**Hybrid VTOL fixed-wing cargo drone**

**Who and why**
- A start-up flies urgent metal spare parts to islands and remote work sites with no runway.
- Its first customers are waiting, so the first aircraft must go straight into daily use.
- It takes off and lands vertically, flies on a wing, and uses both petrol and batteries.
- Volume: 40 a year.

**Payload**
- 13.5 kg hung below the body: 9 kg of cargo and 4.5 kg of mission sensors.
- Parcel up to 140 x 205 x 90 mm, in a closed box.
- The box is released by remote command after landing. Its load must never open the release.

**Flight**
- Cruise at 105 km/h or more, for 350 km.
- Three minutes of hover per flight at full load.
- One dead lift motor must still leave a level landing.
- 3 g in flight at full load; touchdown at 1 m/s.

**Size and mass**
- Span up to 3.3 m, length up to 2.3 m, to suit the landing pads.
- Breaks down for a van: no piece over 2 m.
- 26.5 kg with an empty box and no fuel, so that two people can lift it.

**Fits and rules**
- 52 V lift supply, to match the buyer's chargers.
- Position lights: red left, green right, white at the tail.
- Works in light rain.

**Maker**
- A small builder of printed plastic and light-metal parts.
- It cannot lay up carbon or glass laminate.
- A crew of two assembles each aircraft by hand.

The designer's answer:

**1. The weight that everything carries**

With nylon shells and aluminium tubes I estimate 31.7 kg empty. Add 5.3 kg of petrol and 13.5 kg of payload, and it takes off at about 50 kg, or 490 N. Three cases size the structure:
- 3 g on the wing
- full thrust in the hover
- a hard landing, taken as 5 g: 490 x 5 / 4 = 613 N a leg.

**2. Twelve kilowatts up, three along**

The hover takes 232 A at 52 V, about 12 kW. Cruise at 121 km/h takes an estimated 53 N: 53 x 33.6 = 1.8 kW of thrust power, or 2.7 kW at the shaft.
- An engine and generator feeding every rotor would have to be sized for 12 kW, then be carried nearly idle.
- Tilting rotors would save the pusher, but put a loaded pivot and drive at each corner.

I separate the jobs. Batteries lift, and a 70 cc, 4.5 kW flat twin drives a 21.5 x 18 inch pusher. At 6,650 rpm it needs 3.9 N m of its rated 5.7 N m. Its starter-generator puts 8 A back into the packs, for 8 x 52 / 696 = 0.6 N m more before losses.

**3. Four corners, two motors each**

Four single rotors cannot stay level after losing one. Eight side by side would need more boom and more pad. I stack them in four coaxial pairs with 19.5 x 9 inch propellers.

Hover needs 61 N a rotor at an estimated 6,500 rpm. At 8,000 rpm thrust grows by (8,000 / 6,500)² = 1.5. With one motor dead, its partner gives 92 N and the diagonal pair matches it. The other two pairs give 153 N each, of 185 N available.

Hover torque is about 1.9 N m against 2 N m rated and 3.2 N m peak, so long hovers have little thermal margin. Two 10 Ah packs give 20 x 0.8 / 232 h = 4.1 minutes.

**4. Two booms that do three jobs**

Booms 920 mm apart carry the rotors, the eight motor controllers and the tail, and leave room for the pusher between them. Each is a drawn 6061 box, 35 x 50 x 1.2 mm. A round tube of the same width and wall has under half the bending section (1,040 against 2,460 mm³) and no flat seats. At full thrust the box sees 185 x 470 / 2,460 = 35 MPa before its holes; 6061-T6 yields at about 275 MPa.

Motor brackets are milled, dowelled and bonded to the boom, then screwed together in pairs through spacers, so that the screws cannot crush the thin wall. The controllers pass their heat into the boom through gap pads.

A tailplane between two fins closes the frame. Its volume coefficient is 0.18 x 1.05 / (0.90 x 0.31) = 0.68.

**5. A wing that bends in metal and keeps its shape in nylon**

The wing has 0.90 m² and a NACA 3414 section. At cruise its lift coefficient is 0.79, and it stalls near 94 km/h.

At 3 g the moment beside the fuselage is about 420 N m. A 1 mm nylon skin alone would see some 50 MPa, all that sintered nylon bears. So 7075 tubes take the bending, and printed shells with 2 mm ribs give the shape:
- Centre spar, 33.7 x 1.6 mm: 420,000 / 1,236 = 340 MPa, against a yield of about 460 MPa.
- Joiner, 30 x 2 mm, at its screw hole: 215,000 / 946 = 227 MPa.
- Outer spar, 32 x 0.8 mm, where the joiner ends: 121,000 / 597 = 203 MPa.

The outer spar stops 335 mm short of the tip panel's end, where about 32 N m are left, some 5 MPa in an uncut skin; the cut-outs for aileron and servo are to be load-tested. The wing parts just outside each boom, with one M4 screw a side to undo.

**6. Six surfaces, one linkage**

Ailerons, elevators and rudders turn on 2 mm stainless wires in plastic bushes. Servo arm and horn are both 22 mm, so torque passes 1:1. With the full cruise pressure of 690 Pa on the surface:

| Surface | Needs | Servo, rated |
|---|---|---|
| Aileron | 0.7 N m | 1.1 N m |
| Elevator half | 0.6 N m | 0.8 N m |
| Rudder | 0.3 N m | 0.8 N m |

**7. A hook that its load cannot turn**

A sprung catch could be forced by a swinging box. Here two hooks hold a bail pin on a seat concentric with their shaft, so the load passes through the axis. Closing draws the pin up 3.5 mm over 38 degrees: 132 x 0.0035 / 0.66 = 0.7 N m on average before friction, from a servo rated at 1.1 N m and 3.2 N m at its peak. Four funnels on the lid find the sway posts, and switches report lock and seat.

The 5 mm pin is the tight spot. At 5 g the payload alone gives 330 x 7.3 / 12.3 = 196 MPa, close to the yield of annealed 304, and the box's own weight adds to it. A bent pin could drop the box, so it is sawn from 17-4 PH stainless bar, aged to H1025, which yields at about 1,000 MPa. The grip of its push-on clips on the harder steel is to be tested.

**8. Landing on a leaf**

Rigid tube legs would pass the shock to the shells. Two 7075 bows, 8 mm thick, taper from 32 to 18 mm as the moment falls. At the clamp: 613 x 186 / 341 = 334 MPa, against about 460 MPa, if all four legs share; one skid touching first is still to be worked out. Clamps hold the leaf, so no hole weakens it there.

**9. Petrol between two walls**

The 7.2 litre tank floats in foam between a closed aluminium bulkhead and the firewall. The filler neck is booted to the wing, so spills run off outside; the vent ends below the belly, and the bay drains. The lift feeders cross it above the tank, with no sleeve against chafing in the model yet: one must be added before the first flight.

**10. Cables that part with the airframe**

Each boom's feeder carries 4 x 29 = 116 A through a blind-mating connector rated at 180 A. Contacts float, so housings carry no flight load. Every servo has its own fuse. The compass sits in the left wing tip, away from the lift currents.

**Making, at 40 a year**
- Shells, panels, fins, box and covers: sintered PA12, which needs no moulds. Each outer wing is two bonded lengths, 462.5 and 472 mm, to suit common powder beds.
- Tubes, boom section and bars: sawn to length, drilled where they need holes.
- Plates, trays, clamps and hooks: laser-cut, some folded. The leg bows are cut flat and rolled.
- Motor brackets: milled. Propeller adapters: turned. Wing-tip lenses: printed in tinted clear resin.
- Tank: rotationally moulded HDPE, the one piece that earns a mould, because it must be hollow and fuel-tight.
- Bought: engine, motors, controllers, propellers, packs, servos, avionics, connectors, silencers, probe and fasteners.

**Assembly**
1. Bond longerons, bulkhead, firewall and nose to the rear shell.
2. Fit legs, skids and cargo rack, then engine and silencers.
3. Fit avionics and tank; bolt the centre wing on with four M6.
4. Fit power deck and batteries.
5. Equip the booms, push them onto the centre spars and screw them to the root ribs.
6. Add tail and outer wings, then cowls and propellers.
7. Close the nose cover and hang the box.

**Service**
- Four latches free the nose cover, over batteries and electronics.
- The tank comes out only with the centre wing off. I accept that for a short, closed fuel bay.

**Check against the brief**

| Target | Verdict |
|---|---|
| 13.5 kg payload | Hooks, bail pin, lid and clasps to be load-tested; missed for the sensors, which have no mount of their own in the model yet and would drop with the box: before the first delivery they need a fixed one under the belly, clear of the box, its place, its drag and the balance with and without the box to be worked out |
| Parcel 140 x 205 x 90 mm | Met: 158 x 232 x 105 mm inside |
| Remote release, safe under load | Met in geometry; to be tested. The freed box then falls 152 mm to the ground: padding or a lowering device is to be worked out before delivery |
| Cruise 105 km/h | 121 km/h estimated; to be tested |
| 350 km | About 400 km at 0.5 kg/kWh, packs recharged; to be tested |
| 3 minutes of hover | 4.1 minutes calculated; motor and controller heat to be tested |
| One lift motor dead | Thrust suffices on paper; to be tested |
| 3 g | Spars and joiners hold by calculation; bonds and nylon joints to be tested |
| 1 m/s touchdown | To be drop-tested |
| Span 3.3 m, length 2.3 m | Met: 2.92 m and 1.99 m |
| Pieces under 2 m | Met: boom with propellers, 1.69 m |
| 26.5 kg empty | Missed: about 31.7 kg, partly the price of nylon shells; bought-in laminate would have to save 31.7 - 26.5 = 5.2 kg of an estimated 7 kg of nylon, more than I expect of it. With the two packs out, 31.7 - 2 x 3.25 = 25.2 kg are left to lift, to be weighed on the first aircraft: does the buyer accept that? |
| 52 V | Met: 14-cell packs, 51.8 V |
| Lights | Met: red left, green right, white at the tail |
| Light rain | Sealed servos, drains and grommets; to be tested |
| 40 a year, no laminate, crew of two | No laminate: met; output and assembly hours to be tested on the first aircraft |
| First aircraft straight into daily use | Not shown: it must first pass the tests listed here, and the fatigue life of spars, joiners and leg bows has to be calculated |

design.py (build123d, millimetres) builds the pieces and their assembly, and ends with product, the parts list, where each made piece names the folder of its shop programs. Its other words: bodies: what moves as one, the first standing still; joins: how the copies of a body hold; joints: a tree, each at 0 in the pose drawn; loops: pins that close a linkage; followers: pushed along until they touch; order: each copy with the way it comes from, and how far; show: about six seconds of the product at work; carries: the load of its use; yearly: how many are made in a year; spec: the ratings, loads, sizes and flows of such a product; drives: what moves each axis; tools: tool points with their payload; balances: it walks, flies, swims or balances; harnesses: wires and cables with their ends, holds and runs, cut to length. Part 1 of 5:

FILE: design.py
"""Datum: x along the span to the left wing, y aft from the wing's leading edge, z up from the ground.
Airframe shells and frames are lofted about this datum; all other pieces have an origin of their own."""
import math
from collections import namedtuple
from functools import cache

from build123d import *


X, Y, Z = Vector(1, 0, 0), Vector(0, 1, 0), Vector(0, 0, 1)
ADD, CUT, KEEP = Mode.ADD, Mode.SUBTRACT, Mode.INTERSECT
STANDING = (Align.CENTER, Align.CENTER, Align.MIN)
SIDES = {"left": 1, "right": -1}

# Fasteners and fits; every machine screw without a lock nut is set with medium threadlocker
PITCH = {3: 0.5, 4: 0.7, 5: 0.8, 6: 1.0}
CLEAR = {3: 3.4, 4: 4.5, 5: 5.5, 6: 6.6}
PILOT = {2.2: 1.7, 2.9: 2.3}
Clinch = namedtuple("Clinch", "hole d height")
CLINCH = {3: Clinch(4.2, 6.3, 1.5), 4: Clinch(5.4, 7.9, 2), 6: Clinch(8.7, 11, 4)}
RIVET_NUT_HOLE, RIVET_NUT_HEAD, WASHER_T, THIN_NUT = 5, 0.8, 1.6, 1.5
BOND = 0.1  # glue line
SNUG = 0.97  # rubber is stretched onto its seat
SLIP = 0.4  # on the diameter, where modules slide together
PUSH = 0.2  # on the diameter, where a saddle is pushed onto its spars
GROMMET_HOLE = 14

# Wing, NACA 3414
SKIN, RIB, NOSE_BEAD = 1.0, 2.0, 3.0
ROOT_CHORD, TIP_CHORD, WING_RATIO, CAMBER, INCIDENCE = 330, 275, 0.14, 0.03, 2
WING_Z, TIP_SWEEP, TIP_DROP, TRAILING_EDGE = 488, 16, 2, 1.6
PANEL_JOINT_X = 940  # each outer wing is two bonded lengths
TIP_X, LENS_END_Y = 1412, 150
TIP_ROWS = [(0, 0, 275, 0), (15, 3, 255, 0), (29, 10, 215, 1), (40, 21, 162, 2), (47, 35, 106, 3), (50, 50, 54, 4)]  # out, aft, chord, up
SPAR_Y, SPAR_Z, REAR_SPAR_Y, REAR_SPAR_Z = 95, 493, 195, 490
Tube = namedtuple("Tube", "d wall length")
CENTRE_SPAR, CENTRE_REAR_SPAR = Tube(33.7, 1.6, 955), Tube(14, 0.8, 955)  # they run through both saddles
OUTER_SPAR, OUTER_REAR_SPAR = Tube(32, 0.8, 600), Tube(12, 0.8, 865)
JOINER, JOINER_GRIP, REAR_PIN_GRIP = Tube(30, 2, 500), 250, 40
LOCK_FROM_FACE, LOCK_Z = 18, 472.5  # screws that keep the joiner in both spars
SEAM = 1.5  # the spars butt, and this gap beside each saddle takes up the scatter of the panels
ROOT_SCREW_YS, ROOT_SCREW_Z, ROOT_SCREW_GRIP = (12, 226), 489, 20  # they draw the saddle against the root rib
WAY_Z, POWER_Y, SIGNAL_WAY_Y, BOOM_SIGNAL_Y, WING_SIGNAL_Y = 491, 46, 150, 132, 166  # cable ways and connectors
Mate = namedtuple("Mate", "width height depth nose")
POWER_FACE, SIGNAL_FACE, FIN_FACE = Mate(44, 20, 34, 14), Mate(26, 12, 14, 8), Mate(16, 9, 8, 5)  # blind-mating connectors
ANGLED_DEPTH, FLOAT = 28, 0.7  # the contacts float, so that no load passes through a housing
WING_BOLT_YS, WING_BOLT_Z, WING_SLEEVE = (69, 225), 488, Tube(10, 1.5, 20)
AERIAL_AT, AERIAL_SCREW = Vector(1008, 120, 469.5), 52
LAMP_Y, LAMP_Z, LAMP_BOARD, LAMP_SCREW, LAMP_HOLE, BOARD_T = 66, 489, (44, 18), 17, 2.7, 1.6
COMPASS_AT = Vector(TIP_X, 178, 487)  # a metre from the nearest lift current

# Booms and lift pods
BOOM_X, BOOM_Z, BOOM_W, BOOM_H, BOOM_R = 460, 445, 35, 50, 8
BOOM_WALL = 1.2
BOOM_FRONT, BOOM_END = -512, 985
BOOM_IN, BOOM_OUT, BOOM_TOP = BOOM_X - BOOM_W / 2, BOOM_X + BOOM_W / 2, BOOM_Z + BOOM_H / 2
BOOM_NOSE_ROWS = [(0, 35, 50, 8), (22, 35, 49, 12), (42, 31, 43, 13), (56, 24, 33, 11), (65, 15, 21, 7), (69, 6, 9, 2.5)]  # ahead, wide, high, corner
SADDLE_BOLT_YS, SADDLE_DOWEL_Y, POWER_DROP = (10, 114, 214, 262), 166, 11
BOOM_PLATE_YS, BOOM_PLATE_Z, BOOM_PLATE = (154, 240), 4, (40, 25, 0.5)  # two data plates on each boom's outer face
SADDLE_WAYS, COLLAR_WALL = [(POWER_Y - POWER_DROP, 20), (POWER_Y + POWER_DROP, 20), (BOOM_SIGNAL_Y, 18)], 1.2  # cable holes in the boom's top
POD_YS, POD_WALL, POD_SCREW_Y = (-460, 740), 1.5, 24
POD_ROWS = [(-48, 39.5, 48), (-40, 40, 57), (-24, 40, 63), (0, 40, 64), (24, 40, 63), (40, 40, 57), (48, 39.5, 48)]  # height, half width, half length
BRACKET_W, BRACKET_L, BRACKET_R, BRACKET_T, BRACKET_H = 54, 82, 5, 5, 16
BRACKET_BOLT, BRACKET_PAD, BRACKET_PLAY, DOWEL_D, GROMMET_ROOM = (22, 36), 10, 0.4, 6, 22
MOTOR_D, MOTOR_H, MOTOR_PCD, LEAD_OFFSET, LEAD_HOLE = 72, 42, 35, 26, 16
MOTOR_BEARING_ZS = (2, 27)  # 6800 bearings
MOTOR_SEAT = BOOM_H / 2 + BRACKET_T
BRACKET_SPACER = Tube(8, 1.5, 2 * (MOTOR_SEAT - BRACKET_H))
ADAPTER_H, ADAPTER_FOOT, HUB_D, HUB_H, CLAMP_T, PROP_PILOT, PROP_PCD = 15, 32, 28, 13, 3, 10, 20
LIFT_PITCH = 229
LIFT_BLADE = [(10, 18, 10), (28, 23, 8), (55, 38, 5.5), (88, 44, 4.5), (130, 39, 3.6), (178, 30, 2.8), (218, 21, 2), (238, 13, 1.5), (247, 5, 1)]  # radius, chord, thickness
PARKED = [6, 6, 3, 3, 11, 11, 7, 7]  # degrees off the boom
ESC_YS, ESC_SIZE, ESC_SCREW_Y, ESC_HOLE_Y, ESC_HOLE = (-142, 388), (80, 34, 20), 32, 65, 25
ESC_COVER, ESC_COVER_WALL, ESC_TOP = (165, 40, 28), 1.2, RIVET_NUT_HEAD + ESC_SIZE[2]
ESC_FINS, ESC_FIN_PITCH, GAP_PAD = 11, 4.5, (55, 19, 1)  # the pad, squeezed to 0.8, leads the controller's heat into the boom

# Tail, NACA 0010 to 0011
FIN_ROOT_Y, FIN_ROOT_CHORD, FIN_RATIO = 1000, 245, 0.10
TAIL_Y, TAIL_Z, TAIL_CHORD, TAIL_RATIO, ELBOW_R = 1078, 770, 207, 0.11, 25
FIN_TOP, TAIL_HALF = TAIL_Z - ELBOW_R, BOOM_X - ELBOW_R
CONE_ROWS = [(BOOM_END, 17.5, 420, 470, 8), (1065, 17.5, 420, 470, 8), (1155, 14, 430, 470, 7), (1248, 3.5, 456, 470, 2.5)]
SPIGOT_L, SPIGOT_GRIP, SPIGOT_WALL, SPIGOT_PLAY, SPIGOT_BOLTS = 70, 55, 2.8, 0.4, ((940, -13), (970, 13))
BULKHEAD_BOLT, BULKHEAD_L, BULKHEAD_GAP = (892, 13), 28, 0.5  # the tail socket's carrier is bolted from the same jig as the spigot
TAIL_SPAR, TAIL_SPAR_Y, FIN_SPAR, FIN_SPAR_AT = Tube(16, 0.8, 886), 1116, Tube(12, 0.8, 320), (-107, 0, -81)
TAIL_SCREW_YS, TAIL_SCREW_GRIP, TAIL_WAY_Y, FIN_WAY, TAIL_LIGHT_Y = (1137, 1170), 8, 1197, -24, 1145

# Control surfaces: the left aileron, right elevator and right rudder; their partners are mirrored
Servo = namedtuple("Servo", "length width height")
STANDARD, SLIM = Servo(40, 20, 37), Servo(35, 15, 30)
SERVO_AXIS, SERVO_EAR, EAR_DROP, EAR_T, SPLINE_D, SPLINE_H = 10, 7, 10, 2.5, 6, 7
Surface = namedtuple("Surface", "start end radii horn reach servo cover travel entry")
AILERON = Surface(Vector(950, 235, 485), Vector(1400, 235, 483), (11.6, 9.1), 220, 90, STANDARD, 12, 20, 1)
ELEVATOR = Surface(Vector(-425, 1222, TAIL_Z), Vector(-12, 1222, TAIL_Z), (7.5, 7.5), 210, 72, SLIM, 11, 25, -1)
RUDDER = Surface(Vector(-BOOM_X, 1185, 490), Vector(-BOOM_X, 1222, 735), (7.3, 7.3), 105, 72, SLIM, 11, 25, -1)
SURFACES = {"aileron": AILERON, "elevator": ELEVATOR, "rudder": RUDDER}
HINGE_WIRE, END_LUG, HORN_LUG, LUG_W, END_GAP, CLAMP_GAP = 2, 30, 14, 6, 1, 0.4
HINGE_BUSH, WIRE_OVER, KEEPER_SEAT, PLUG_ROOM = Tube(3.5, 0.735, 3), 0.75, 7.5, 7
ARM, HORN_T, BALL_W, ROD_END_L, ROD_GRIP = 22, 3, 6, 21, 8
ARM_PLANE = SPLINE_H + BALL_W / 2

# Fuselage; rows are y, half width, bottom, top, corner radius
WALL, LIP = 1.5, 3.8
HALF_W, BELLY, SILL, CORNER, BODY_END = 135, 316, 468, 12, 330
NOSE_TOP, NOSE_STRAIGHT, NOSE_TAPER, NOSE_TIP_Z, NOSE_TIP_HALF = 501, 80, 392, 361, 27
NOSE_ROWS = [(-NOSE_STRAIGHT - NOSE_TAPER * math.sin(a), NOSE_TIP_HALF + (HALF_W - NOSE_TIP_HALF) * math.cos(a) ** 1.3,
              NOSE_TIP_Z - (NOSE_TIP_Z - BELLY) * math.sqrt(1 - math.sin(a) ** 10), NOSE_TIP_Z + (NOSE_TOP - NOSE_TIP_Z) * math.cos(a) ** 1.2,
              CORNER + 14 * math.sin(a) ** 2 * (math.cos(a) - 0.35)) for a in map(math.radians, range(0, 85, 7))]
HATCH_SEAM = [(-440, 433), (-380, 410), (-70, 410), (-12, 468), (-12, 540), (-440, 540)]
HATCH_LAP, SEAM_GAP = 8, 0.4
LATCHES = [((98.7, -350, 410), 17, 0), ((135.6, -37, 443), 0, 45)]  # on the seam, turn of the side, lean
LATCH_SCREWS, KEEPER_SCREW = (-27, -15), 17
LONGERON, LOWER_X, LOWER_FRONT = 12, 100, -70
UPPER_X, UPPER_Z, LOWER_Z = HALF_W - WALL - LONGERON / 2, SILL - LONGERON / 2, BELLY + WALL + LONGERON / 2
BULKHEAD_Y, BULKHEAD_T, FIREWALL_T = 6, 1.5, 2
PLUS_WAY, MINUS_WAY, WING_WAY = (36, 457), (68, 455), (98, 394)  # sealed grommets in the bulkhead, on both sides
ENGINE_WAY, STARTER_WAY, RACK_WAY = (42, 358), (62, 332), (82, 348)  # and on the left
DRAIN_XS, DRAIN_YS, DRAIN_D = (-115, 0, 115), (14, 320), 6  # they drain and air the tank bay
FIREWALL_Y = BODY_END - FIREWALL_T
PITOT, PITOT_TIP, PITOT_Z, PITOT_SEAT = Tube(5, 1.5, 210), -652, 355, -467
STATIC_X, STATIC_HOLES, MANIFOLD_L, BARB = 7, 40, 6, Tube(3.5, 0.75, 6)
BUSH_D, BUSH_L, BUSH_HEAD, BUSH_NOSE = 9, 14, 12, 7

FLOOR_Z, FLOOR_T, FLOOR_SIZE, FLOOR_Y = BELLY + WALL + LONGERON, 1.5, (216, 140), -92
FLOOR_TOP = FLOOR_Z + FLOOR_T
POST_YS, POST_H, DECK_T = (-154, -29), 75, 2.5
DECK_TOP = FLOOR_TOP + POST_H + DECK_T
PACK, PACK_X, PACK_Y, PACK_SOCKET = (72, 200, 105), 36.1, -270, (-5, 16)  # 14 cells, 10 Ah
STRAP_YS, STRAP_W, STRAP_SCREW_X, STRAP_END, TRAY_LIP, SHEET_R = (-315, -195), 16, 89, 97, 14, 1.5
PACK_FRAME_T, PACK_FRAME_R, PACK_FRAME_TOP, PACK_FRAME_WAY = 6, 3, 408, (10, 6)
PACK_FRAME_FOOT, PACK_FRAME_WAY_Z, ALTIMETER_X = STRAP_END + PACK_FRAME_R, BELLY + 4, 48
PACK_FRAMES = ((STRAP_YS[0] - PACK_FRAME_T, 101), (STRAP_YS[1], 123))  # y, and half the opening at the top
STRAP_PAD, STRAP_GAP = (136, STRAP_W, 3), 2  # the foam is squeezed by a third
BOARD_SIZE, BOARD_Y, BOARD_SCREWS, BOARD_HOLE, STANDOFF_H, STANDOFF_D = (120, 84), -68, (110, 74), 3.2, 8, 4.2
BUS_VOLTS, LAMP_VOLTS = 24, 7.4
BAR_W, BAR_T, PLUS_STUDS, MINUS_STUDS, MINUS_Y, PEDESTAL, POLE_Y = 20, 4, (-29, 0, 29), (-72, -50, 0, 50, 72), -62, 9, 15
MINUS_SCREWS, SPRING_WASHER, CUBE_FUSE = (-25, 25), Tube(14, 3.8, 1.5), (20, 18, 12)
HOOD_PARTS, HOOD_H, HOOD_WALL = ((126, -147, -70), (172, -80, -47)), 56, 1  # width, front and back of the terminal cover
HOOD_SCREWS = ((0, -153), (93, -62), (-93, -62))
SHELF_Z, HATCHWAY_Y, RACK_LEAD_X, ENGINE_LEAD, STARTER_LEAD = 344, 24, 82, (58, 335), (80, 335)
PANEL_X, PANEL_Z, PANEL_WELL, PANEL_T, PANEL_HOLE = 123, 386, (84, 24), 2, 12  # a well in the left side guards the switches
PANEL_YS = {"Arming switch": -110, "Charge socket": -90, "Master switch": -70, "Ignition switch": -50}
UNIT_LUG, LUG_T = 5, 3
Unit = namedtuple("Unit", "size origin up along")
UNITS = {
    "Autopilot": Unit((84, 42, 22), (0, -137, FLOOR_TOP), Z, X),
    "Radio": Unit((70, 40, 20), (-85, FLOOR_Y, FLOOR_TOP), Z, Y),
    "Backup battery": Unit((74, 36, 36), (85, FLOOR_Y, FLOOR_TOP), Z, Y),
    "Ignition unit": Unit((64, 36, 24), (0, BODY_END, 343), Y, X),
    "Generator controller": Unit((70, 44, 26), (90, BODY_END, 395), Y, Z),
    "Fuel pump": Unit((44, 30, 28), (-88, BODY_END, 410), Y, Z),
    "Contactor": Unit((44, 54, 30), (0, -115, DECK_TOP), Z, X),
    "Satellite receiver": Unit((36, 36, 14), (87, -112, DECK_TOP), Z, Y),
    "Airspeed sensor": Unit((22, 18, 16), (0, -388, SHELF_Z), Z, X),
    "Sensor unit": Unit((26, 26, 26), (-44, -388, SHELF_Z), Z, X),
    "Radar altimeter": Unit((70, 48, 10), (ALTIMETER_X, -312, BELLY - 1), -Z, Y),
    "Compass": Unit((20, 14, 7), COMPASS_AT, X, Y),
}
AUTOPILOT_PORTS = {"radio": (-33, -11), "right receiver": (-20, -11), "sensor": (-7, -11), "airspeed": (7, -11), "left receiver": (20, -11), "altimeter": (33, -11),
                   "right pack": (-34, 11), "monitor": (-22, 11), "compass": (22, 11), "left pack": (34, 11)}
PACK_PORT = (20, 88)  # data socket in each pack's top

# Tank, engine and pusher
TANK, TANK_Y, TANK_R, TANK_WALL = (238, 270, 121), 168, 15, 2  # 7.2 litres
TANK_Z, TANK_PLAY = FLOOR_Z + 2 + TANK[2] / 2, 3  # it touches only foam
FILLER_Y, NECK_D, NECK_H, OUTLET, OUTLET_D, SEAL_SQUEEZE = 262, 30, 50, (-79, 354), 10, 0.5
FILLER_D = NECK_D - 2 * TANK_WALL
BOOT_D, BOOT_Z, BOOT_SEAT = 38, 499, 3  # a rubber boot seals the neck to the wing, so that spills run off outside
VENT_X, VENT_Y, OVERBOARD_Y = -58, 278, 316
CRADLE_YS, PAD = (85, 205), (90, 30, 22)  # the wing squeezes the foam to 16
CRADLE_PAD, SIDE_PAD, BUFFER = (72, 12, 3), (90, 17, 22), (90, 28, 22)  # foam under the tank, beside it, and between its ends and the metal walls
BUFFER_X = 17
CRANK_Z, MOUNT_SQUARE, MOUNT_H, ENGINE_PLATE = 418, 80, 15, 5
ENGINE_AT = Vector(0, BODY_END + MOUNT_H, CRANK_Z)
CARB_Y, THROTTLE_Z, FILTER_Z, CYLINDER_Y, HEAD_X = 33, 43, 75, 80, 122  # from the engine's foot
PORT_X, PORT_Z, PORT_SCREW, THROTTLE_SERVO_X, THROTTLE_SCREWS = 62, -32, 17, 52, ((74, 27), (82, 27))
STATOR_D, STATOR_YS = 82, (120, 137)  # the starter-generator, 0.06 N m/A
SCOOP_HALF, SCOOP_END, SCOOP_FLOOR = 159, 474, 368  # ram air is turned down through the cylinders' fins
ANGLE_T, ANGLE_XS, ANGLE_REACH, ANGLE_ZS = 3, (THROTTLE_SERVO_X + EAR_DROP, 88), 68, (21, 31, 55)  # the throttle servo's bracket
SILENCER_X, SILENCER_Z, SILENCER_D, SILENCER_YS, SILENCER_FOOT = 182, 376, 72, (135, 305), (180, 421)
HEAT_SPACER = Tube(12, 3.75, 8)
SHIELD, SHIELD_AT = (204, 104, 0.5), (224, 382)  # reflects the silencer's heat off the shell
STAY_X = HALF_W + SHIELD[2] + HEAT_SPACER.length
PUSHER_Y, PUSHER_T, PUSHER_PCD, CRUSH_D, CRUSH_T = 500, 24, 29, 42, 4
PUSHER_PITCH = 457  # 18 inches: about 6,650 rpm give the 53 N that 121 km/h takes
PUSHER_BLADE = [(0, 52, 30), (22, 47, 29), (50, 36, 21), (82, 37, 12), (122, 43, 8.5), (170, 41, 6.5), (215, 34, 5), (248, 24, 4), (265, 15, 3.2), (272, 8, 2.6)]
COUPLER_D, COUPLER_L, COUPLER_SCREW, FLAT_L, FLAT_DEPTH = 12, 18, 13, 10, 0.5

# Landing gear
BOW_YS, BOW_W, BOW_ROOT_W, BOW_T = (-40, 285), 18, 32, 8
LEG_CLAMP, LEG_BOLT_Y, LEG_NIP = (12, 54, 12), 21.5, 0.3  # no hole weakens the leaf
BOW_FLAT, KNEE_R, KNEE, SHIN, ANKLE_R, FOOT_Z = 112, 145, 70, 90, 220, 22
KNEE_END = BOW_FLAT + KNEE_R * math.sin(math.radians(KNEE))
SKID_X = KNEE_END + SHIN * math.cos(math.radians(KNEE)) + ANKLE_R * (1 - math.sin(math.radians(KNEE)))
SKID, SKID_FRONT, SKID_Z, TEE_BOLT_Z, TEE_W = Tube(16, 1, 598), -190, 11, 37, 14

# Cargo rack and box
RACK_SIZE, RACK_T, BOX_Y, RACK_SCREW_Y, SWAY_X, SWAY_D = (216, 200), 4, 150, 90, 55, 10
SHAFT_Z, SHAFT_D, SHAFT_XS, BAIL_DROP, BAIL_D, BAIL_L = 299, 6, (-42, 60), 11, 5, 92
BLOCK_X, BLOCK_SIZE, BLOCK_SCREW, BUSH_SEAT = 27, (8, 32, 20), 11, 8
HOOK_X, HOOK_T, HOOK_HUB, HOOK_R, HOOK_PIN, LATCH_SERVO_X, LATCH_MOUNT_SCREWS = 34.7, 5, 7, 19.5, Tube(2, 0.4, 10), 68, ((90, -17), (90, 37))
HOOK_LOBE, PLUNGER_D, PLUNGER_L, OVERTRAVEL, LOCK_SWITCH_SCREWS = 8.2, 2.5, 6, 0.6, ((-HOOK_X, -31), (-HOOK_X, -23))
HOOK_ANGLES, DRAW_IN = (-50, -12, 20, 55), 3.5  # tip, foot of the ramp, throat and back
BAIL_BUSH, BAIL_OVER, CLIP_T = Tube(7, 0.98, 8), 2.5, 0.25  # the pin rolls in its bushes as the hooks turn
CUP_D, CUP_H, CUP_SEAT = 28, 14, 3
STRIKER_Y, STRIKER_TOP, BOX_SWITCH_SCREWS, BOX_SWITCH_STROKE = -28, 290, ((-14, -28), (14, -28)), 1.5
BOX_FOOT, BOX_MOUTH, BOX_RIM, BOX_R, BOX_WALL = (162, 236), (170, 244), (184, 258), 10, 1.8
BOX_Z, RIM_Z, LID_Z, LID_TOP, BOX_RIB_X, BOX_FEET, CLASP_L = 155, 262, 268, 278, 38, 3, 60
CLASP_ARM, CLASP_BARB = 24, 1.6


# Features: each adds to, or cuts from, the part that is being built.

def at(point, way=Z, along=None):
    return Location(Plane(origin=point, x_dir=along, z_dir=way))


def block(xs, ys, zs, mode=ADD):
    with Locations((sum(xs) / 2, sum(ys) / 2, sum(zs) / 2)):
        Box(abs(xs[1] - xs[0]), abs(ys[1] - ys[0]), abs(zs[1] - zs[0]), mode=mode)


def about(middle, size):
    return middle - size / 2, middle + size / 2


def rod(start, way, length, d, mode=ADD):
    with Locations(at(start, way)):
        Cylinder(d / 2, length, align=STANDING, mode=mode)


def slab(place, width, height, corner, depth, mode=ADD):
    with BuildSketch(Plane(place)) as outline:
        RectangleRounded(width, height, corner)
    extrude(outline.sketch, amount=depth, mode=mode)


def prism(plane, corners, depth, mode=ADD):
    with BuildSketch(plane) as outline:
        Polygon(*corners, align=None)
    extrude(outline.sketch, amount=depth, dir=plane.z_dir, mode=mode)


def turned(profile, mode=ADD):
    with BuildSketch(Plane.XZ) as half:
        Polygon(*profile, align=None)
    revolve(half.sketch.faces(), Axis.Z, mode=mode)


def hexagon(across_flats, z0, z1, mode=ADD):
    with BuildSketch(Plane.XY.offset(z0)) as outline:
        RegularPolygon(across_flats / 2, 6, major_radius=False)
    extrude(outline.sketch, amount=z1 - z0, mode=mode)


def bolt_circle(pcd, d, z0, z1, start=45):
    with PolarLocations(pcd / 2, 4, start):
        rod((0, 0, z0), Z, z1 - z0, d, CUT)


def countersink(point, way, d, depth):
    """Seat of an ISO 10642 screw; way points out of the face."""
    with Locations(at(point, way)):
        CounterSinkHole(CLEAR[d] / 2, 1.125 * d, depth, 90)


def corners(width, length):
    return [(i * width / 2, j * length / 2) for i in (1, -1) for j in (-1, 1)]


def hull(rows, wall=0.0, mode=ADD, straight=0):
    """A slab-sided body through rows along y, straight aft of the first; with a wall, the room inside it."""
    sections = []
    for k, (y, half, low, high, corner) in enumerate(rows):
        before, after = rows[max(k - 1, 0)], rows[min(k + 1, len(rows) - 1)]
        side, floor, roof = (wall * min(math.hypot(1, (after[i] - before[i]) / (after[0] - before[0])), 2) for i in (1, 2, 3))
        with BuildSketch(Plane((0, y, (low + floor + high - roof) / 2), X, -Y)) as section:
            RectangleRounded(2 * (half - side), high - roof - low - floor, max(corner - wall, 1))
        sections.append(section.sketch.face())
    with BuildPart() as body:
        loft(sections)
        if straight:
            extrude(sections[0], amount=straight, dir=Y)
    add(body.part, mode=mode)


Station = namedtuple("Station", "plane chord ratio camber tilt")


def foil_point(station, s):
    """NACA four-digit outline: s runs from -1 under the trailing edge, round the nose, to 1 above it."""
    t = s * s
    half = 5 * station.ratio * (0.2969 * abs(s) - 0.126 * t - 0.3516 * t**2 + 0.2843 * t**3 - 0.1036 * t**4)
    mean = station.camber * (1 - ((t - 0.4) / (0.4 if t < 0.4 else 0.6)) ** 2) - t * math.tan(math.radians(station.tilt))
    return Vector(t * station.chord, mean * station.chord + math.copysign(half * station.chord + t * TRAILING_EDGE / 2, s))


def foil(station, wall=0.0, bead=0.0):
    last = 1.0
    while wall and (foil_point(station, last) - foil_point(station, -last)).length < 2 * wall + 1:
        last -= 0.005
    points = []
    for s in (last * k / 12 for k in range(-12, 13)):
        along = (foil_point(station, s + 0.001) - foil_point(station, s - 0.001)).normalized()
        points.append(station.plane.from_local_coords(foil_point(station, s) + along.cross(Z) * wall + X * bead * (1 - abs(s)) ** 4))
    return Face(Wire([Edge.make_spline(points, parameters=list(range(25))), Edge.make_line(points[-1], points[0])]))


def wing_station(x):
    share = max(0, (abs(x) - BOOM_OUT) / (TIP_X - BOOM_OUT))
    plane = Plane((x, TIP_SWEEP * share, WING_Z - TIP_DROP * share), Y, X)
    return Station(plane, ROOT_CHORD + (TIP_CHORD - ROOT_CHORD) * share, WING_RATIO, CAMBER, INCIDENCE)


def fin_station(z):
    share = (z - BOOM_TOP) / (FIN_TOP - BOOM_TOP)
    plane = Plane((-BOOM_X, FIN_ROOT_Y + (TAIL_Y - FIN_ROOT_Y) * share, z), Y, Z)
    return Station(plane, FIN_ROOT_CHORD + (TAIL_CHORD - FIN_ROOT_CHORD) * share, FIN_RATIO + (TAIL_RATIO - FIN_RATIO) * share, 0, 0)


def tail_station(x):
    return Station(Plane((x, TAIL_Y, TAIL_Z), Y, X), TAIL_CHORD, TAIL_RATIO, 0, 0)


def span(station, start, end, wall=0.0, bead=0.0):
    loft([foil(station(start), wall, bead), foil(station(end), wall, bead)], ruled=True)


def bays(station, start, end, count):
    """The rooms between evenly spaced ribs."""
    step = (end - start - RIB) / count
    for k in range(count):
        span(station, start + RIB + k * step, start + (k + 1) * step, SKIN, NOSE_BEAD)


def blade_section(radius, chord, thickness, pitch, steepest, root):
    """A propeller blade's section across x: it turns from the flat root into its pitch, and is thickest toward the leading edge."""
    hand, grown = math.copysign(1, radius), min(abs(radius) / root, 1) ** 2
    angle = hand * grown * min(math.degrees(math.atan2(pitch, math.tau * abs(radius))), steepest)
    edge = thickness * (0.55 - 0.25 * grown)
    back, face = ([Vector(radius, chord / 2 * c, side / 2 * (edge + (thickness - edge) * (1 - c * c) * (1 + 0.5 * hand * grown * c))).rotate(Axis.X, angle)
                   for c in (side * k / 3 for k in range(-3, 4))] for side in (1, -1))
    return Face(Wire([Edge.make_spline(back, parameters=list(range(7))), Edge.make_line(back[-1], face[0]),
                      Edge.make_spline(face, parameters=list(range(7))), Edge.make_line(face[-1], back[0])]))


def tube(size):
    with BuildSketch() as ring:
        Circle(size.d / 2)
        Circle(size.d / 2 - size.wall, mode=CUT)
    extrude(ring.sketch, amount=size.length)


def plain_tube(size):
    with BuildPart() as length:
        tube(size)
    return length.part


def plain_rod(d, length):
    with BuildPart() as bar:
        Cylinder(d / 2, length, align=STANDING)
    return bar.part


def other_hand(part, plane=Plane.YZ):
    with BuildPart() as mirrored:
        mirror(part, plane)
    return mirrored.part


def connector_seat(place, face, depth=None):
    """A window with a shoulder for the connector's flange."""
    slab(place, face.width + 2 * BOND, face.height + 2 * BOND, 2, -(depth or face.depth), CUT)
    slab(place, face.width + 3 + 2 * BOND, face.height + 3 + 2 * BOND, 3, -1.5, CUT)


def connector_place(x, y, way):
    return at((x, y, WAY_Z), way, Y)


def unit_place(name):
    unit = UNITS[name]
    return at(unit.origin, unit.up, unit.along)


def unit_lugs(name, height=0):
    return [unit_place(name) * Pos(end * (UNITS[name].size[0] / 2 + UNIT_LUG), 0, height) for end in (-1, 1)]


def hinge_length(surface):
    return round((surface.end - surface.start).length)


def hinge_place(surface):
    """z along the hinge, x aft, the linkage on the side of -y."""
    axis = (surface.end - surface.start).normalized()
    return at(surface.start, axis, Y - axis * axis.dot(Y))


def keeper_place(surface):
    """The screw that shuts the hinge wire's way in; z points out."""
    end = Pos(0, 0, hinge_length(surface)) if surface.entry > 0 else Rot(0, 180, 0)
    return hinge_place(surface) * end * Pos(0, 0, KEEPER_SEAT)


def hinge_lugs(surface):
    """One near each end, and one beside the horn."""
    return END_LUG, surface.horn + HORN_LUG, hinge_length(surface) - END_LUG


def horn_place(surface):
    return hinge_place(surface) * Pos(0, 0, surface.horn)


def servo_place(surface):
    return horn_place(surface) * Pos(-surface.reach, 0, -ARM_PLANE)


def ear_holes(servo):
    return -SERVO_AXIS - 4, servo.length - SERVO_AXIS + 4


def cover_screws(servo):
    return [(x, z) for x in (-SERVO_AXIS - 6, servo.length - SERVO_AXIS + 6) for z in (-2.5, 4 - servo.height)]


def cover_outline(servo, more=0.0):
    return (-24 - more, servo.length + 1 + more), (-servo.height - PLUG_ROOM - more, 19 + more)


def servo_room(surface, more):
    """Cuts the room of a servo, its ears, its arm and its cover."""
    servo = surface.servo
    front, back, deep = -SERVO_AXIS - more, servo.length - SERVO_AXIS + more, (-20, servo.width / 2 + more - 0.15)
    xs, zs = cover_outline(servo, more)
    with Locations(servo_place(surface)):
        block((front, back), deep, (-servo.height - more, more), CUT)
        block((front - SERVO_EAR, back + SERVO_EAR), deep, (-EAR_DROP - more, EAR_T - EAR_DROP + more), CUT)
        block((-11 - more, 11 + more), deep, (0, SPLINE_H + 2 + more), CUT)
        block(xs, (-20, deep[1] - servo.width + CLAMP_GAP), zs, CUT)


def control_walls(surface):
    """Keeps the cove's wall, the servo's frame and its bosses out of a panel's room."""
    servo_room(surface, 1.6)
    with Locations(servo_place(surface)):
        for x, z in cover_screws(surface.servo):
            rod((x, -surface.servo.width / 2, z), Y, 8.5, 6, CUT)
    with Locations(hinge_place(surface)):
        block((-max(surface.radii) - 2.2, 130), (-30, 30), (-END_GAP - RIB, hinge_length(surface) + END_GAP + RIB), CUT)
    with Locations(keeper_place(surface)):
        rod((0, 0, -KEEPER_SEAT), Z, 30, 9, CUT)


def nose_round(surface, more, beyond):
    first, last = (r + more for r in surface.radii)
    with Locations(hinge_place(surface) * Pos(0, 0, -beyond)):
        if first == last:
            Cylinder(first, hinge_length(surface) + 2 * beyond, align=STANDING)
        else:
            Cone(first, last, hinge_length(surface) + 2 * beyond, align=STANDING)


def control_bay(surface):
    """The cove with its three hinge lugs, and the servo's pocket."""
    length, radius = hinge_length(surface), max(surface.radii)
    with Locations(hinge_place(surface)):
        block((-0.7 * radius, 130), (-30, 30), (-END_GAP, length + END_GAP), CUT)
        rod((0, 0, -END_GAP), Z, length + 2 * END_GAP, 2 * radius + 1.6, CUT)
        for z in hinge_lugs(surface):
            block((-radius - 1.5, 0), (-2.5, 2.5), about(z, LUG_W))
            rod((0, 0, z - LUG_W / 2), Z, LUG_W, 6.4)
            rod((0, 0, z + LUG_W / 2), -Z, HINGE_BUSH.length, HINGE_BUSH.d, CUT)
        rod((0, 0, 0), Z, length, HINGE_WIRE + 0.3, CUT)
    with Locations(keeper_place(surface)):
        rod((0, 0, 0), -Z, KEEPER_SEAT, PILOT[2.9], CUT)
        rod((0, 0, 0), Z, 80, 6.4, CUT)
    servo_room(surface, 0.15)
    with Locations(servo_place(surface)):
        block((-6, 6), (-20, 4), (-surface.servo.height - PLUG_ROOM, -surface.servo.height), CUT)  # the plug drops in with the servo
        for x, z in cover_screws(surface.servo):
            rod((x, -surface.servo.width / 2, z), Y, 10, PILOT[2.2], CUT)


# Wing

def wing_room(start, end, count, way_from, way_to):
    """Bays on both sides of the spar's web, joined by a cable way ahead of it and one behind it."""
    bays(wing_station, start, end, count)
    block((start, end), about(SPAR_Y, RIB), about(SPAR_Z, 70), CUT)
    if end <= BOOM_IN:
        slab(connector_place(way_from, POWER_Y, X), 44, 22, 10, way_to - way_from)
        slab(connector_place(way_from, SIGNAL_WAY_Y, X), 62, 26, 12, way_to - way_from)
    else:
        rod((way_from, 56, LAMP_Z), X, way_to - way_from, 20)
        slab(at((way_from, SIGNAL_WAY_Y, LAMP_Z), X, Y), 56, 18, 8, way_to - way_from)


def spar_seat(start, y, z, length, spar):
    """A bore through the ribs, with a glue groove along each edge of the web."""
    rod((start, y, z), X, length, spar.d + 2 * BOND, CUT)
    block((start, start + length), about(y, RIB + 0.6), about(z, spar.d + 3 * BOND), CUT)


def spar_bores(start, length, spar, rear_length, rear_spar):
    spar_seat(start, SPAR_Y, SPAR_Z, length, spar)
    rod((start, REAR_SPAR_Y, REAR_SPAR_Z), X, rear_length, rear_spar.d + 2 * BOND, CUT)


def lock_hole(x):
    """A slot along the span: the tubes place the screw, not the panel."""
    slab(Pos(x, SPAR_Y, LOCK_Z), 9 + 2 * SEAM, 9, 4, -6, CUT)
    slab(Pos(x, SPAR_Y, LOCK_Z), CLEAR[4] + 2 * SEAM, CLEAR[4], 2, 41.5, CUT)


WING_BOLTS = [(side * UPPER_X, y) for side in SIDES.values() for y in WING_BOLT_YS]


def make_centre_section():
    with BuildPart() as room:
        wing_room(-HALF_W, HALF_W, 2, -HALF_W - 1, HALF_W + 1)
        rod((0, FILLER_Y, SILL), Z, 50, BOOT_D + 11, CUT)
        for x, y in WING_BOLTS:
            rod((x, y, SILL), Z, 60, 16.6, CUT)
    with BuildPart() as section:
        block((-HALF_W, HALF_W), (0, BODY_END - 1), (SILL, SILL + 8.5))  # sill that sits on the fuselage
        block((15 - HALF_W, HALF_W - 15), (12, BODY_END - 5), (SILL, SILL + 9), CUT)
        for y in CRADLE_YS:
            block(about(0, PAD[0]), about(y, PAD[1]), (SILL, SILL + 8))  # seats of the tank pads
        with BuildSketch(Plane((0, 0, NOSE_TOP - 40), X, -Y)):
            RectangleRounded(2 * HALF_W, 80, CORNER)
        extrude(amount=42, dir=(0, 5, 1))  # fairing from the nose into the wing's crest
        block(about(0, 300), (-1, 60), (BELLY, SILL), CUT)
        span(wing_station, -HALF_W, HALF_W)
        rod((0, FILLER_Y, BOOT_Z), -Z, 16, BOOT_D + 10)  # flat seat of the filler boot
        add(room.part, mode=CUT)
        spar_bores(-HALF_W, 2 * HALF_W, CENTRE_SPAR, 2 * HALF_W, CENTRE_REAR_SPAR)
        rod((0, FILLER_Y, SILL), Z, 50, BOOT_D, CUT)
        rod((0, FILLER_Y, SILL), Z, BOOT_Z - BOOT_SEAT - SILL, BOOT_D + 7, CUT)
        for side in SIDES.values():
            slab(Pos(side * 68, 42, SILL), 88, 56, 8, 18, CUT)
            slab(Pos(side * 84, SIGNAL_WAY_Y, SILL), 58, 60, 8, 12, CUT)
        for x, y in WING_BOLTS:
            rod((x, y, SILL), Z, 40, WING_SLEEVE.d + BOND, CUT)
            rod((x, y, WING_BOLT_Z), Z, 40, 12.6, CUT)
    return section.part


@cache
def make_left_root_panel():
    sockets = ((POWER_Y, POWER_FACE), (BOOM_SIGNAL_Y, SIGNAL_FACE), (WING_SIGNAL_Y, SIGNAL_FACE))
    with BuildPart() as room:
        wing_room(HALF_W, BOOM_IN - 2, 3, HALF_W - 1, BOOM_IN - 20)
        slab(connector_place(BOOM_IN, POWER_Y, X), POWER_FACE.width + 4, POWER_FACE.height + 4, 4, -16, CUT)
        for y in ROOT_SCREW_YS:
            block((BOOM_IN - 14, BOOM_IN), about(y, 14), about(ROOT_SCREW_Z, 60), CUT)
        block(about(BOOM_IN - LOCK_FROM_FACE, 16), about(SPAR_Y, 14), (SILL, SPAR_Z), CUT)
    with BuildPart() as panel:
        span(wing_station, HALF_W, BOOM_IN)
        add(room.part, mode=CUT)
        spar_bores(0, BOOM_IN, CENTRE_SPAR, BOOM_IN, CENTRE_REAR_SPAR)
        lock_hole(BOOM_IN - LOCK_FROM_FACE)
        for y, face in sockets:
            connector_seat(connector_place(BOOM_IN, y, X), face)
        for y in ROOT_SCREW_YS:
            rod((BOOM_IN, y, ROOT_SCREW_Z), -X, 11, 6, CUT)
    return panel.part


def make_right_root_panel():
    return other_hand(make_left_root_panel())


def outer_spar_bores():
    spar_bores(BOOM_OUT, OUTER_SPAR.length + 1, OUTER_SPAR, OUTER_REAR_SPAR.length - REAR_PIN_GRIP + 1, OUTER_REAR_SPAR)


@cache
def make_left_mid_panel():
    with BuildPart() as room:
        wing_room(BOOM_OUT + 2, PANEL_JOINT_X, 4, BOOM_OUT + 20, PANEL_JOINT_X + 1)
        block(about(BOOM_OUT + LOCK_FROM_FACE, 16), about(SPAR_Y, 14), (SILL, SPAR_Z), CUT)
    with BuildPart() as panel:
        span(wing_station, BOOM_OUT, PANEL_JOINT_X)
        add(room.part, mode=CUT)
        outer_spar_bores()
        lock_hole(BOOM_OUT + LOCK_FROM_FACE)
        connector_seat(connector_place(BOOM_OUT, WING_SIGNAL_Y, -X), SIGNAL_FACE)
    return panel.part


def make_right_mid_panel():
    return other_hand(make_left_mid_panel())


@cache
def make_left_tip_panel():
    with BuildPart() as room:
        wing_room(PANEL_JOINT_X, TIP_X, 4, PANEL_JOINT_X - 1, TIP_X - 20)
        rod((TIP_X - 30, SPAR_Y - 5, LAMP_Z), Y, 10, 18)  # the lamp's lead crosses the web
        control_walls(AILERON)
        for end in (-1, 1):
            rod(AERIAL_AT + Y * end * AERIAL_SCREW, Z, 10, 8, CUT)
            rod((TIP_X, LAMP_Y + end * LAMP_SCREW, LAMP_Z), -X, 7, 6, CUT)
        with Locations(*unit_lugs("Compass")):
            rod((0, 0, 0), -Z, 8, 7, CUT)
    with BuildPart() as panel:
        span(wing_station, PANEL_JOINT_X, TIP_X)
        slab(Pos(AERIAL_AT), 24, 120, 10, 5)
        add(room.part, mode=CUT)
        outer_spar_bores()
        control_bay(AILERON)
        rod(AERIAL_AT + Y * 12, Z, 8, 9, CUT)
        slab(at((TIP_X, LAMP_Y, LAMP_Z), X, Y), 16, 16, 3, -RIB - 1, CUT)
        for end in (-1, 1):
            rod(AERIAL_AT + Y * end * AERIAL_SCREW, Z, 11, PILOT[2.9], CUT)
            rod((TIP_X, LAMP_Y + end * LAMP_SCREW, LAMP_Z), -X, 8, PILOT[2.2], CUT)
        rod(COMPASS_AT, -X, RIB + 1, 8, CUT)
        with Locations(*unit_lugs("Compass")):
            rod((0, 0, 0), -Z, 9, PILOT[2.9], CUT)
    return panel.part


def make_right_tip_panel():
    return other_hand(make_left_tip_panel())


def wing_tip(ys):
    def sections(wall, squeeze):
        return [foil(Station(Plane((TIP_X + out * squeeze, TIP_SWEEP + aft, WING_Z - TIP_DROP + up), Y, X), chord, WING_RATIO, CAMBER, INCIDENCE), wall)
                for out, aft, chord, up in TIP_ROWS]
    with BuildPart() as tip:
        loft(sections(0, 1))
        loft(sections(1.6, 0.96)[:-1], mode=CUT)
        block((TIP_X - 1, TIP_X + 60), ys, about(WING_Z, 80), KEEP)
    return tip.part


@cache
def make_red_lens():
    return wing_tip((0, LENS_END_Y))


def make_green_lens():
    return other_hand(make_red_lens())


@cache
def make_left_tip_fairing():
    with BuildPart() as fairing:
        add(wing_tip((LENS_END_Y, ROOT_CHORD)))
        with Locations(keeper_place(AILERON)):
            rod((0, 0, 0), Z, 80, 6.4, CUT)  # the hinge wire comes out here
    return fairing.part


def make_right_tip_fairing():
    return other_hand(make_left_tip_fairing())


def make_lamp_board():
    with BuildPart() as board:
        with BuildSketch():
            Rectangle(*LAMP_BOARD)
            with GridLocations(2 * LAMP_SCREW, 0, 2, 1):
                Circle(LAMP_HOLE / 2, mode=CUT)
        extrude(amount=BOARD_T)
    return board.part


CENTRE_SPAR_HOLES = (BOOM_W + LOCK_FROM_FACE, CENTRE_SPAR.length - BOOM_W - LOCK_FROM_FACE)
JOINER_HOLES = (JOINER_GRIP - BOOM_W - LOCK_FROM_FACE, JOINER_GRIP + LOCK_FROM_FACE)


def locked_tube(size, stations, d):
    with BuildPart() as spar:
        tube(size)
        for z in stations:
            rod((-size.d / 2, 0, z), X, size.d, d, CUT)
    return spar.part


def make_centre_spar():
    return locked_tube(CENTRE_SPAR, CENTRE_SPAR_HOLES, CLEAR[4])


def make_wing_joiner():
    return locked_tube(JOINER, JOINER_HOLES, 4)


def make_outer_spar():
    return locked_tube(OUTER_SPAR, [LOCK_FROM_FACE], CLEAR[4])


def make_wing_sleeve():
    return plain_tube(WING_SLEEVE)


def make_centre_rear_spar():
    return plain_tube(CENTRE_REAR_SPAR)


def make_outer_rear_spar():
    return plain_tube(OUTER_REAR_SPAR)


def connector(face, depth=None, plug=False, neck=0):
    """Half of a blind-mating pair: its flange ends at z = 0, its wires leave behind."""
    depth = depth or face.depth
    with BuildPart() as half:
        slab(Pos(0, 0, -depth), face.width, face.height, 2, depth + neck)
        slab(Pos(), face.width + 3, face.height + 3, 3, -1.5)
        if plug:
            slab(Pos(0, 0, neck), face.width - 3 - 2 * FLOAT, face.height - 3 - 2 * FLOAT, 1.5, face.nose)
            chamfer(half.edges().group_by(Axis.Z)[-1], 0.8)
        else:
            slab(Pos(), face.width - 3, face.height - 3, 1.5, -face.nose - SEAM, CUT)
    return half.part


def make_blade_aerial():
    with BuildPart() as aerial:
        slab(Pos(), 120, 24, 10, -3)
        for z, aft, chord, thickness in ((-3, 0, 84, 12), (-50, 14, 48, 6)):
            with BuildSketch(Plane.XY.offset(z)), Locations((aft, 0)):
                Ellipse(chord / 2, thickness / 2)
        loft()
        with GridLocations(2 * AERIAL_SCREW, 0, 2, 1):
            Hole(1.6, 3)
    return aerial.part


# Control surfaces and their linkages

def control_surface(surface, station, start, end):
    length, horn = hinge_length(surface), surface.horn - BALL_W / 2 - HORN_T / 2
    with BuildPart() as room:
        span(station, start, end, SKIN)
        with Locations(hinge_place(surface)):
            block((1, 130), (-30, 30), (RIB, length - RIB), KEEP)
        nose_round(surface, -1.8, -RIB)
        with Locations(hinge_place(surface)):
            block((4, 26), (-30, 30), about(horn, HORN_T + 4), CUT)
            for z in hinge_lugs(surface):
                block((-20, 5.5), (-30, 30), about(z, LUG_W + 10), CUT)
    with BuildPart() as flap:
        span(station, start, end)
        with Locations(hinge_place(surface)):
            block((0, 130), (-30, 30), (0, length), KEEP)
        nose_round(surface, -0.5, 0)
        add(room.part, mode=CUT)
        with Locations(hinge_place(surface)):
            for z in hinge_lugs(surface):
                block((-20, 4), (-30, 30), about(z, LUG_W + 0.6), CUT)
                rod((0, 0, z - LUG_W / 2 - 0.3), -Z, HINGE_BUSH.length, HINGE_BUSH.d, CUT)
            rod((0, 0, 0), Z, length, HINGE_WIRE + 0.3, CUT)
            block((6 - BOND, 24 + BOND), (-30, 1), about(horn, HORN_T + 2 * BOND), CUT)
            for z in (-1, length - RIB - 1):
                rod((12, 0, z), Z, RIB + 2, 6, CUT)  # drain holes
    return flap.part


@cache
def make_left_aileron():
    return control_surface(AILERON, wing_station, PANEL_JOINT_X, TIP_X)


def make_right_aileron():
    return other_hand(make_left_aileron())


@cache
def make_right_elevator():
    return control_surface(ELEVATOR, tail_station, -TAIL_HALF, 0)


def make_left_elevator():
    return other_hand(make_right_elevator())


@cache
def make_right_rudder():
    return control_surface(RUDDER, fin_station, BOOM_TOP, FIN_TOP)


def make_left_rudder():
    return other_hand(make_right_rudder())


def make_aileron_hinge_wire():
    return plain_rod(HINGE_WIRE, hinge_length(AILERON) + 2 * WIRE_OVER)


def make_elevator_hinge_wire():
    return plain_rod(HINGE_WIRE, hinge_length(ELEVATOR) + 2 * WIRE_OVER)


def make_rudder_hinge_wire():
    return plain_rod(HINGE_WIRE, hinge_length(RUDDER) + 2 * WIRE_OVER)


def make_control_horn():
    """The hinge is at the origin, the eye above it."""
    with BuildPart() as horn:
        with BuildSketch(Plane.XZ) as outline:
            Polygon((6, -1), (24, -1), (24, 11), (2.4, ARM + 3.7), (-3, ARM - 3.3), (6, 11), align=None)
            with Locations((0, ARM)):
                Circle(4.5)
                Circle(1.5, mode=CUT)
        extrude(amount=HORN_T / 2, both=True)
    return horn.part


def servo_cover(surface):
    """It presses the servo into its pocket; the blister shields the arm and opens aft."""
    servo, face = surface.servo, -surface.cover
    xs, zs = cover_outline(servo)
    with BuildPart() as cover:
        block(xs, (face, -servo.width / 2), zs)
        for wall, mode in ((0, ADD), (1.3, CUT)):
            with BuildSketch(Plane.XY.offset(1 + wall)):
                with BuildLine():
                    crown = ThreePointArc((wall - 23, face), (0.7 * wall - 18, 0.7 * wall - 25), (0, wall - ARM - 9))
                    Polyline(crown @ 1, (10, wall - ARM - 9), (10, face), crown @ 0)
                make_face()
            extrude(amount=17 - 2 * wall, dir=Z, mode=mode)
        block((-11, 11), (face - 1, 0), (2.3, SPLINE_H + 2), CUT)
        rod((0, -ARM, ARM_PLANE), Z, 10, 7, CUT)
        for x, z in cover_screws(servo):
            rod((x, 0, z), -Y, surface.cover, 2.5, CUT)
    return cover.part


def make_left_wing_servo_cover():
    return servo_cover(AILERON)


def make_right_wing_servo_cover():
    return other_hand(servo_cover(AILERON), Plane.XZ)


def make_right_tail_servo_cover():
    return servo_cover(ELEVATOR)


def make_left_tail_servo_cover():
    return other_hand(servo_cover(ELEVATOR), Plane.XZ)


def servo_case(servo):
    middle = Pos(servo.length / 2 - SERVO_AXIS, 0, 0)
    with BuildPart() as case:
        slab(middle, servo.length, servo.width, 1, -servo.height)
        slab(middle * Pos(0, 0, -EAR_DROP), servo.length + 2 * SERVO_EAR, servo.width, 1.5, EAR_T)
        rod((0, 0, 0), -Z, 6, SPLINE_D + 0.1, CUT)
        block(about(0, 8.6), about(0, 5.4), (-servo.height, 5 - servo.height), CUT)  # JST PH socket
        for x in ear_holes(servo):
            rod((x, 0, -EAR_DROP), Z, EAR_T, 3.2, CUT)
    return case.part


def servo_output(arm):
    """Bare, or with the aluminium arm that is sold with it; the 25-tooth spline is drawn plain"""
    with BuildPart() as output:
        rod((0, 0, -6), Z, 6 + SPLINE_H, SPLINE_D)
        if arm:
            rod((0, 0, 1), Z, SPLINE_H - 1, 10)
            with BuildSketch(Plane.XY.offset(SPLINE_H)), Locations((ARM / 2, 0)):
                SlotCenterToCenter(ARM, 7)
            extrude(amount=-HORN_T)
            rod((ARM, 0, 0), Z, SPLINE_H, 3, CUT)
    return output.part


ROD_END_FEMALE_D = 3  # bore in the ball (H7)
ROD_END_FEMALE_TH = 3  # thread
ROD_END_FEMALE_B = 6  # ball width
ROD_END_FEMALE_C = 4.5  # eye width
ROD_END_FEMALE_HEAD = 12  # eye diameter
ROD_END_FEMALE_BALL = 7.94  # ball diameter
ROD_END_FEMALE_H = 21  # ball's centre to the end of the shank
ROD_END_FEMALE_TL = 10  # thread length
ROD_END_FEMALE_NECK = 6.5  # shank diameter
ROD_END_FEMALE_AF = 7  # hexagon across flats
ROD_END_FEMALE_HEX = 3  # hexagon length

def make_rod_end_female_body():
    with BuildPart() as body:
        with Locations(Location((0, 0, 0), (90, 0, 0))):
            Cylinder(ROD_END_FEMALE_HEAD / 2, ROD_END_FEMALE_C)
        fillet(body.edges().filter_by(GeomType.CIRCLE), ROD_END_FEMALE_C * 0.15)
        with Locations((0, 0, -ROD_END_FEMALE_H)):
            Cylinder(ROD_END_FEMALE_NECK / 2, ROD_END_FEMALE_H - ROD_END_FEMALE_BALL / 4 - ROD_END_FEMALE_HEAD / 4, align=(Align.CENTER, Align.CENTER, Align.MIN))
        with BuildSketch(Plane.XY.offset(-ROD_END_FEMALE_H)):
            RegularPolygon(ROD_END_FEMALE_AF / 2, 6, major_radius=False)
        extrude(amount=ROD_END_FEMALE_HEX)
        with Locations((0, 0, -ROD_END_FEMALE_H)):
            Cylinder(ROD_END_FEMALE_TH / 2, ROD_END_FEMALE_TL, align=(Align.CENTER, Align.CENTER, Align.MIN), mode=Mode.SUBTRACT)  # tapped
        with Locations(Location((0, ROD_END_FEMALE_C / 2, 0), (90, 0, 0)), Location((0, -ROD_END_FEMALE_C / 2, 0), (90, 0, 0))):
            Cylinder(ROD_END_FEMALE_BALL * 0.35 + ROD_END_FEMALE_HEAD * 0.15, ROD_END_FEMALE_C * 0.1, mode=Mode.SUBTRACT)  # the race lies a little below the eye's faces
        Sphere(ROD_END_FEMALE_BALL / 2 + 0.03, mode=Mode.SUBTRACT)
    return body.part


def make_rod_end_female_ball():
    with BuildPart() as ball:
        Sphere(ROD_END_FEMALE_BALL / 2)
        Box(ROD_END_FEMALE_BALL, ROD_END_FEMALE_B, ROD_END_FEMALE_BALL, mode=Mode.INTERSECT)
        with Locations(Location((0, 0, 0), (90, 0, 0))):
            Cylinder(ROD_END_FEMALE_D / 2, ROD_END_FEMALE_B, mode=Mode.SUBTRACT)
    return ball.part


# Tail

def spigot(place, length, more=0.0, mode=ADD):
    """Fits the inside of the boom."""
    less = 2 * (BOOM_WALL - more) + SPIGOT_PLAY
    slab(place, BOOM_W - less, BOOM_H - less, BOOM_R - less / 2, length, mode)


def make_tail_spigot():
    """Bonded into the fin's cone and bolted in the boom; about the boom's axis."""
    mouth = Vector(0, BOOM_END - SPIGOT_L, 0)
    with BuildPart() as room:
        spigot(at(mouth + Y * 5, Y, X), SPIGOT_L + SPIGOT_GRIP, -SPIGOT_WALL)
        for y, z in SPIGOT_BOLTS:
            block(about(0, BOOM_W), about(y, 8), (z - math.copysign(4, z), 2 * z), CUT)  # the bolts clamp through solid ribs
    with BuildPart() as sleeve:
        spigot(at(mouth, Y, X), SPIGOT_L + SPIGOT_GRIP)
        chamfer(sleeve.edges().filter_by(Plane.XZ), 0.8)
        add(room.part, mode=CUT)
        connector_seat(at(mouth, -Y, Z), SIGNAL_FACE)
        for y, z in SPIGOT_BOLTS:
            rod((-BOOM_W / 2, y, z), X, BOOM_W, CLEAR[4], CUT)
    return sleeve.part


FIN_JOINT = Vector(-TAIL_HALF, TAIL_WAY_Y, TAIL_Z)


@cache
def make_right_fin():
    elbow = Axis((-TAIL_HALF, 0, FIN_TOP), Y)
    with BuildPart() as cone:
        hull(CONE_ROWS)
    with BuildPart() as cone_room:
        hull(CONE_ROWS, WALL)
        block((-20, 20), (BOOM_END + 4, 1168), about(BOOM_Z, 60), KEEP)
    with BuildPart() as room:
        bays(fin_station, BOOM_TOP - 1, FIN_TOP, 3)
        revolve(foil(fin_station(FIN_TOP), 1.6), elbow, 80)
        with Locations((-BOOM_X, 0, 0)):
            add(cone_room.part)
        spigot(at((-BOOM_X, BOOM_END, BOOM_Z), Y, X), SPIGOT_GRIP, BOND)
        rod((-BOOM_X, TAIL_Y + 20, FIN_TOP - 5), Z, 8, 8)
        with Locations(hinge_place(RUDDER)):
            rod((FIN_WAY, 0, -36), Z, 294, 9)
            rod((-RUDDER.reach, 0, -42), Z, 292, 14)
            rod(Vector(FIN_SPAR_AT) - Z * 12, Z, 22, FIN_SPAR.d + 4, CUT)
        control_walls(RUDDER)
        for y, d in ((TAIL_SPAR_Y, TAIL_SPAR.d + 4), *((y, 11) for y in TAIL_SCREW_YS)):
            rod((-TAIL_HALF, y, TAIL_Z), -X, 12 if y == TAIL_SPAR_Y else 36, d, CUT)
    with BuildPart() as fin:
        with Locations((-BOOM_X, 0, 0)):
            add(cone.part)
        span(fin_station, BOOM_TOP - 8, FIN_TOP)
        revolve(foil(fin_station(FIN_TOP)), elbow, 90)
        add(room.part, mode=CUT)
        control_bay(RUDDER)
        with Locations(hinge_place(RUDDER)):
            rod(Vector(FIN_SPAR_AT) - Z * 12, Z, FIN_SPAR.length + 12, FIN_SPAR.d + 2 * BOND, CUT)
        rod((0, TAIL_SPAR_Y, TAIL_Z), -X, TAIL_SPAR.length / 2 + 0.5, TAIL_SPAR.d + SLIP, CUT)
        connector_seat(at(FIN_JOINT, X, Y), FIN_FACE)
        for y in TAIL_SCREW_YS:
            rod((-TAIL_HALF, y, TAIL_Z), -X, TAIL_SCREW_GRIP, CLEAR[4], CUT)
            rod((-TAIL_HALF - TAIL_SCREW_GRIP, y, TAIL_Z), -X, 30, 7.6, CUT)
    return fin.part


def make_left_fin():
    return other_hand(make_right_fin())
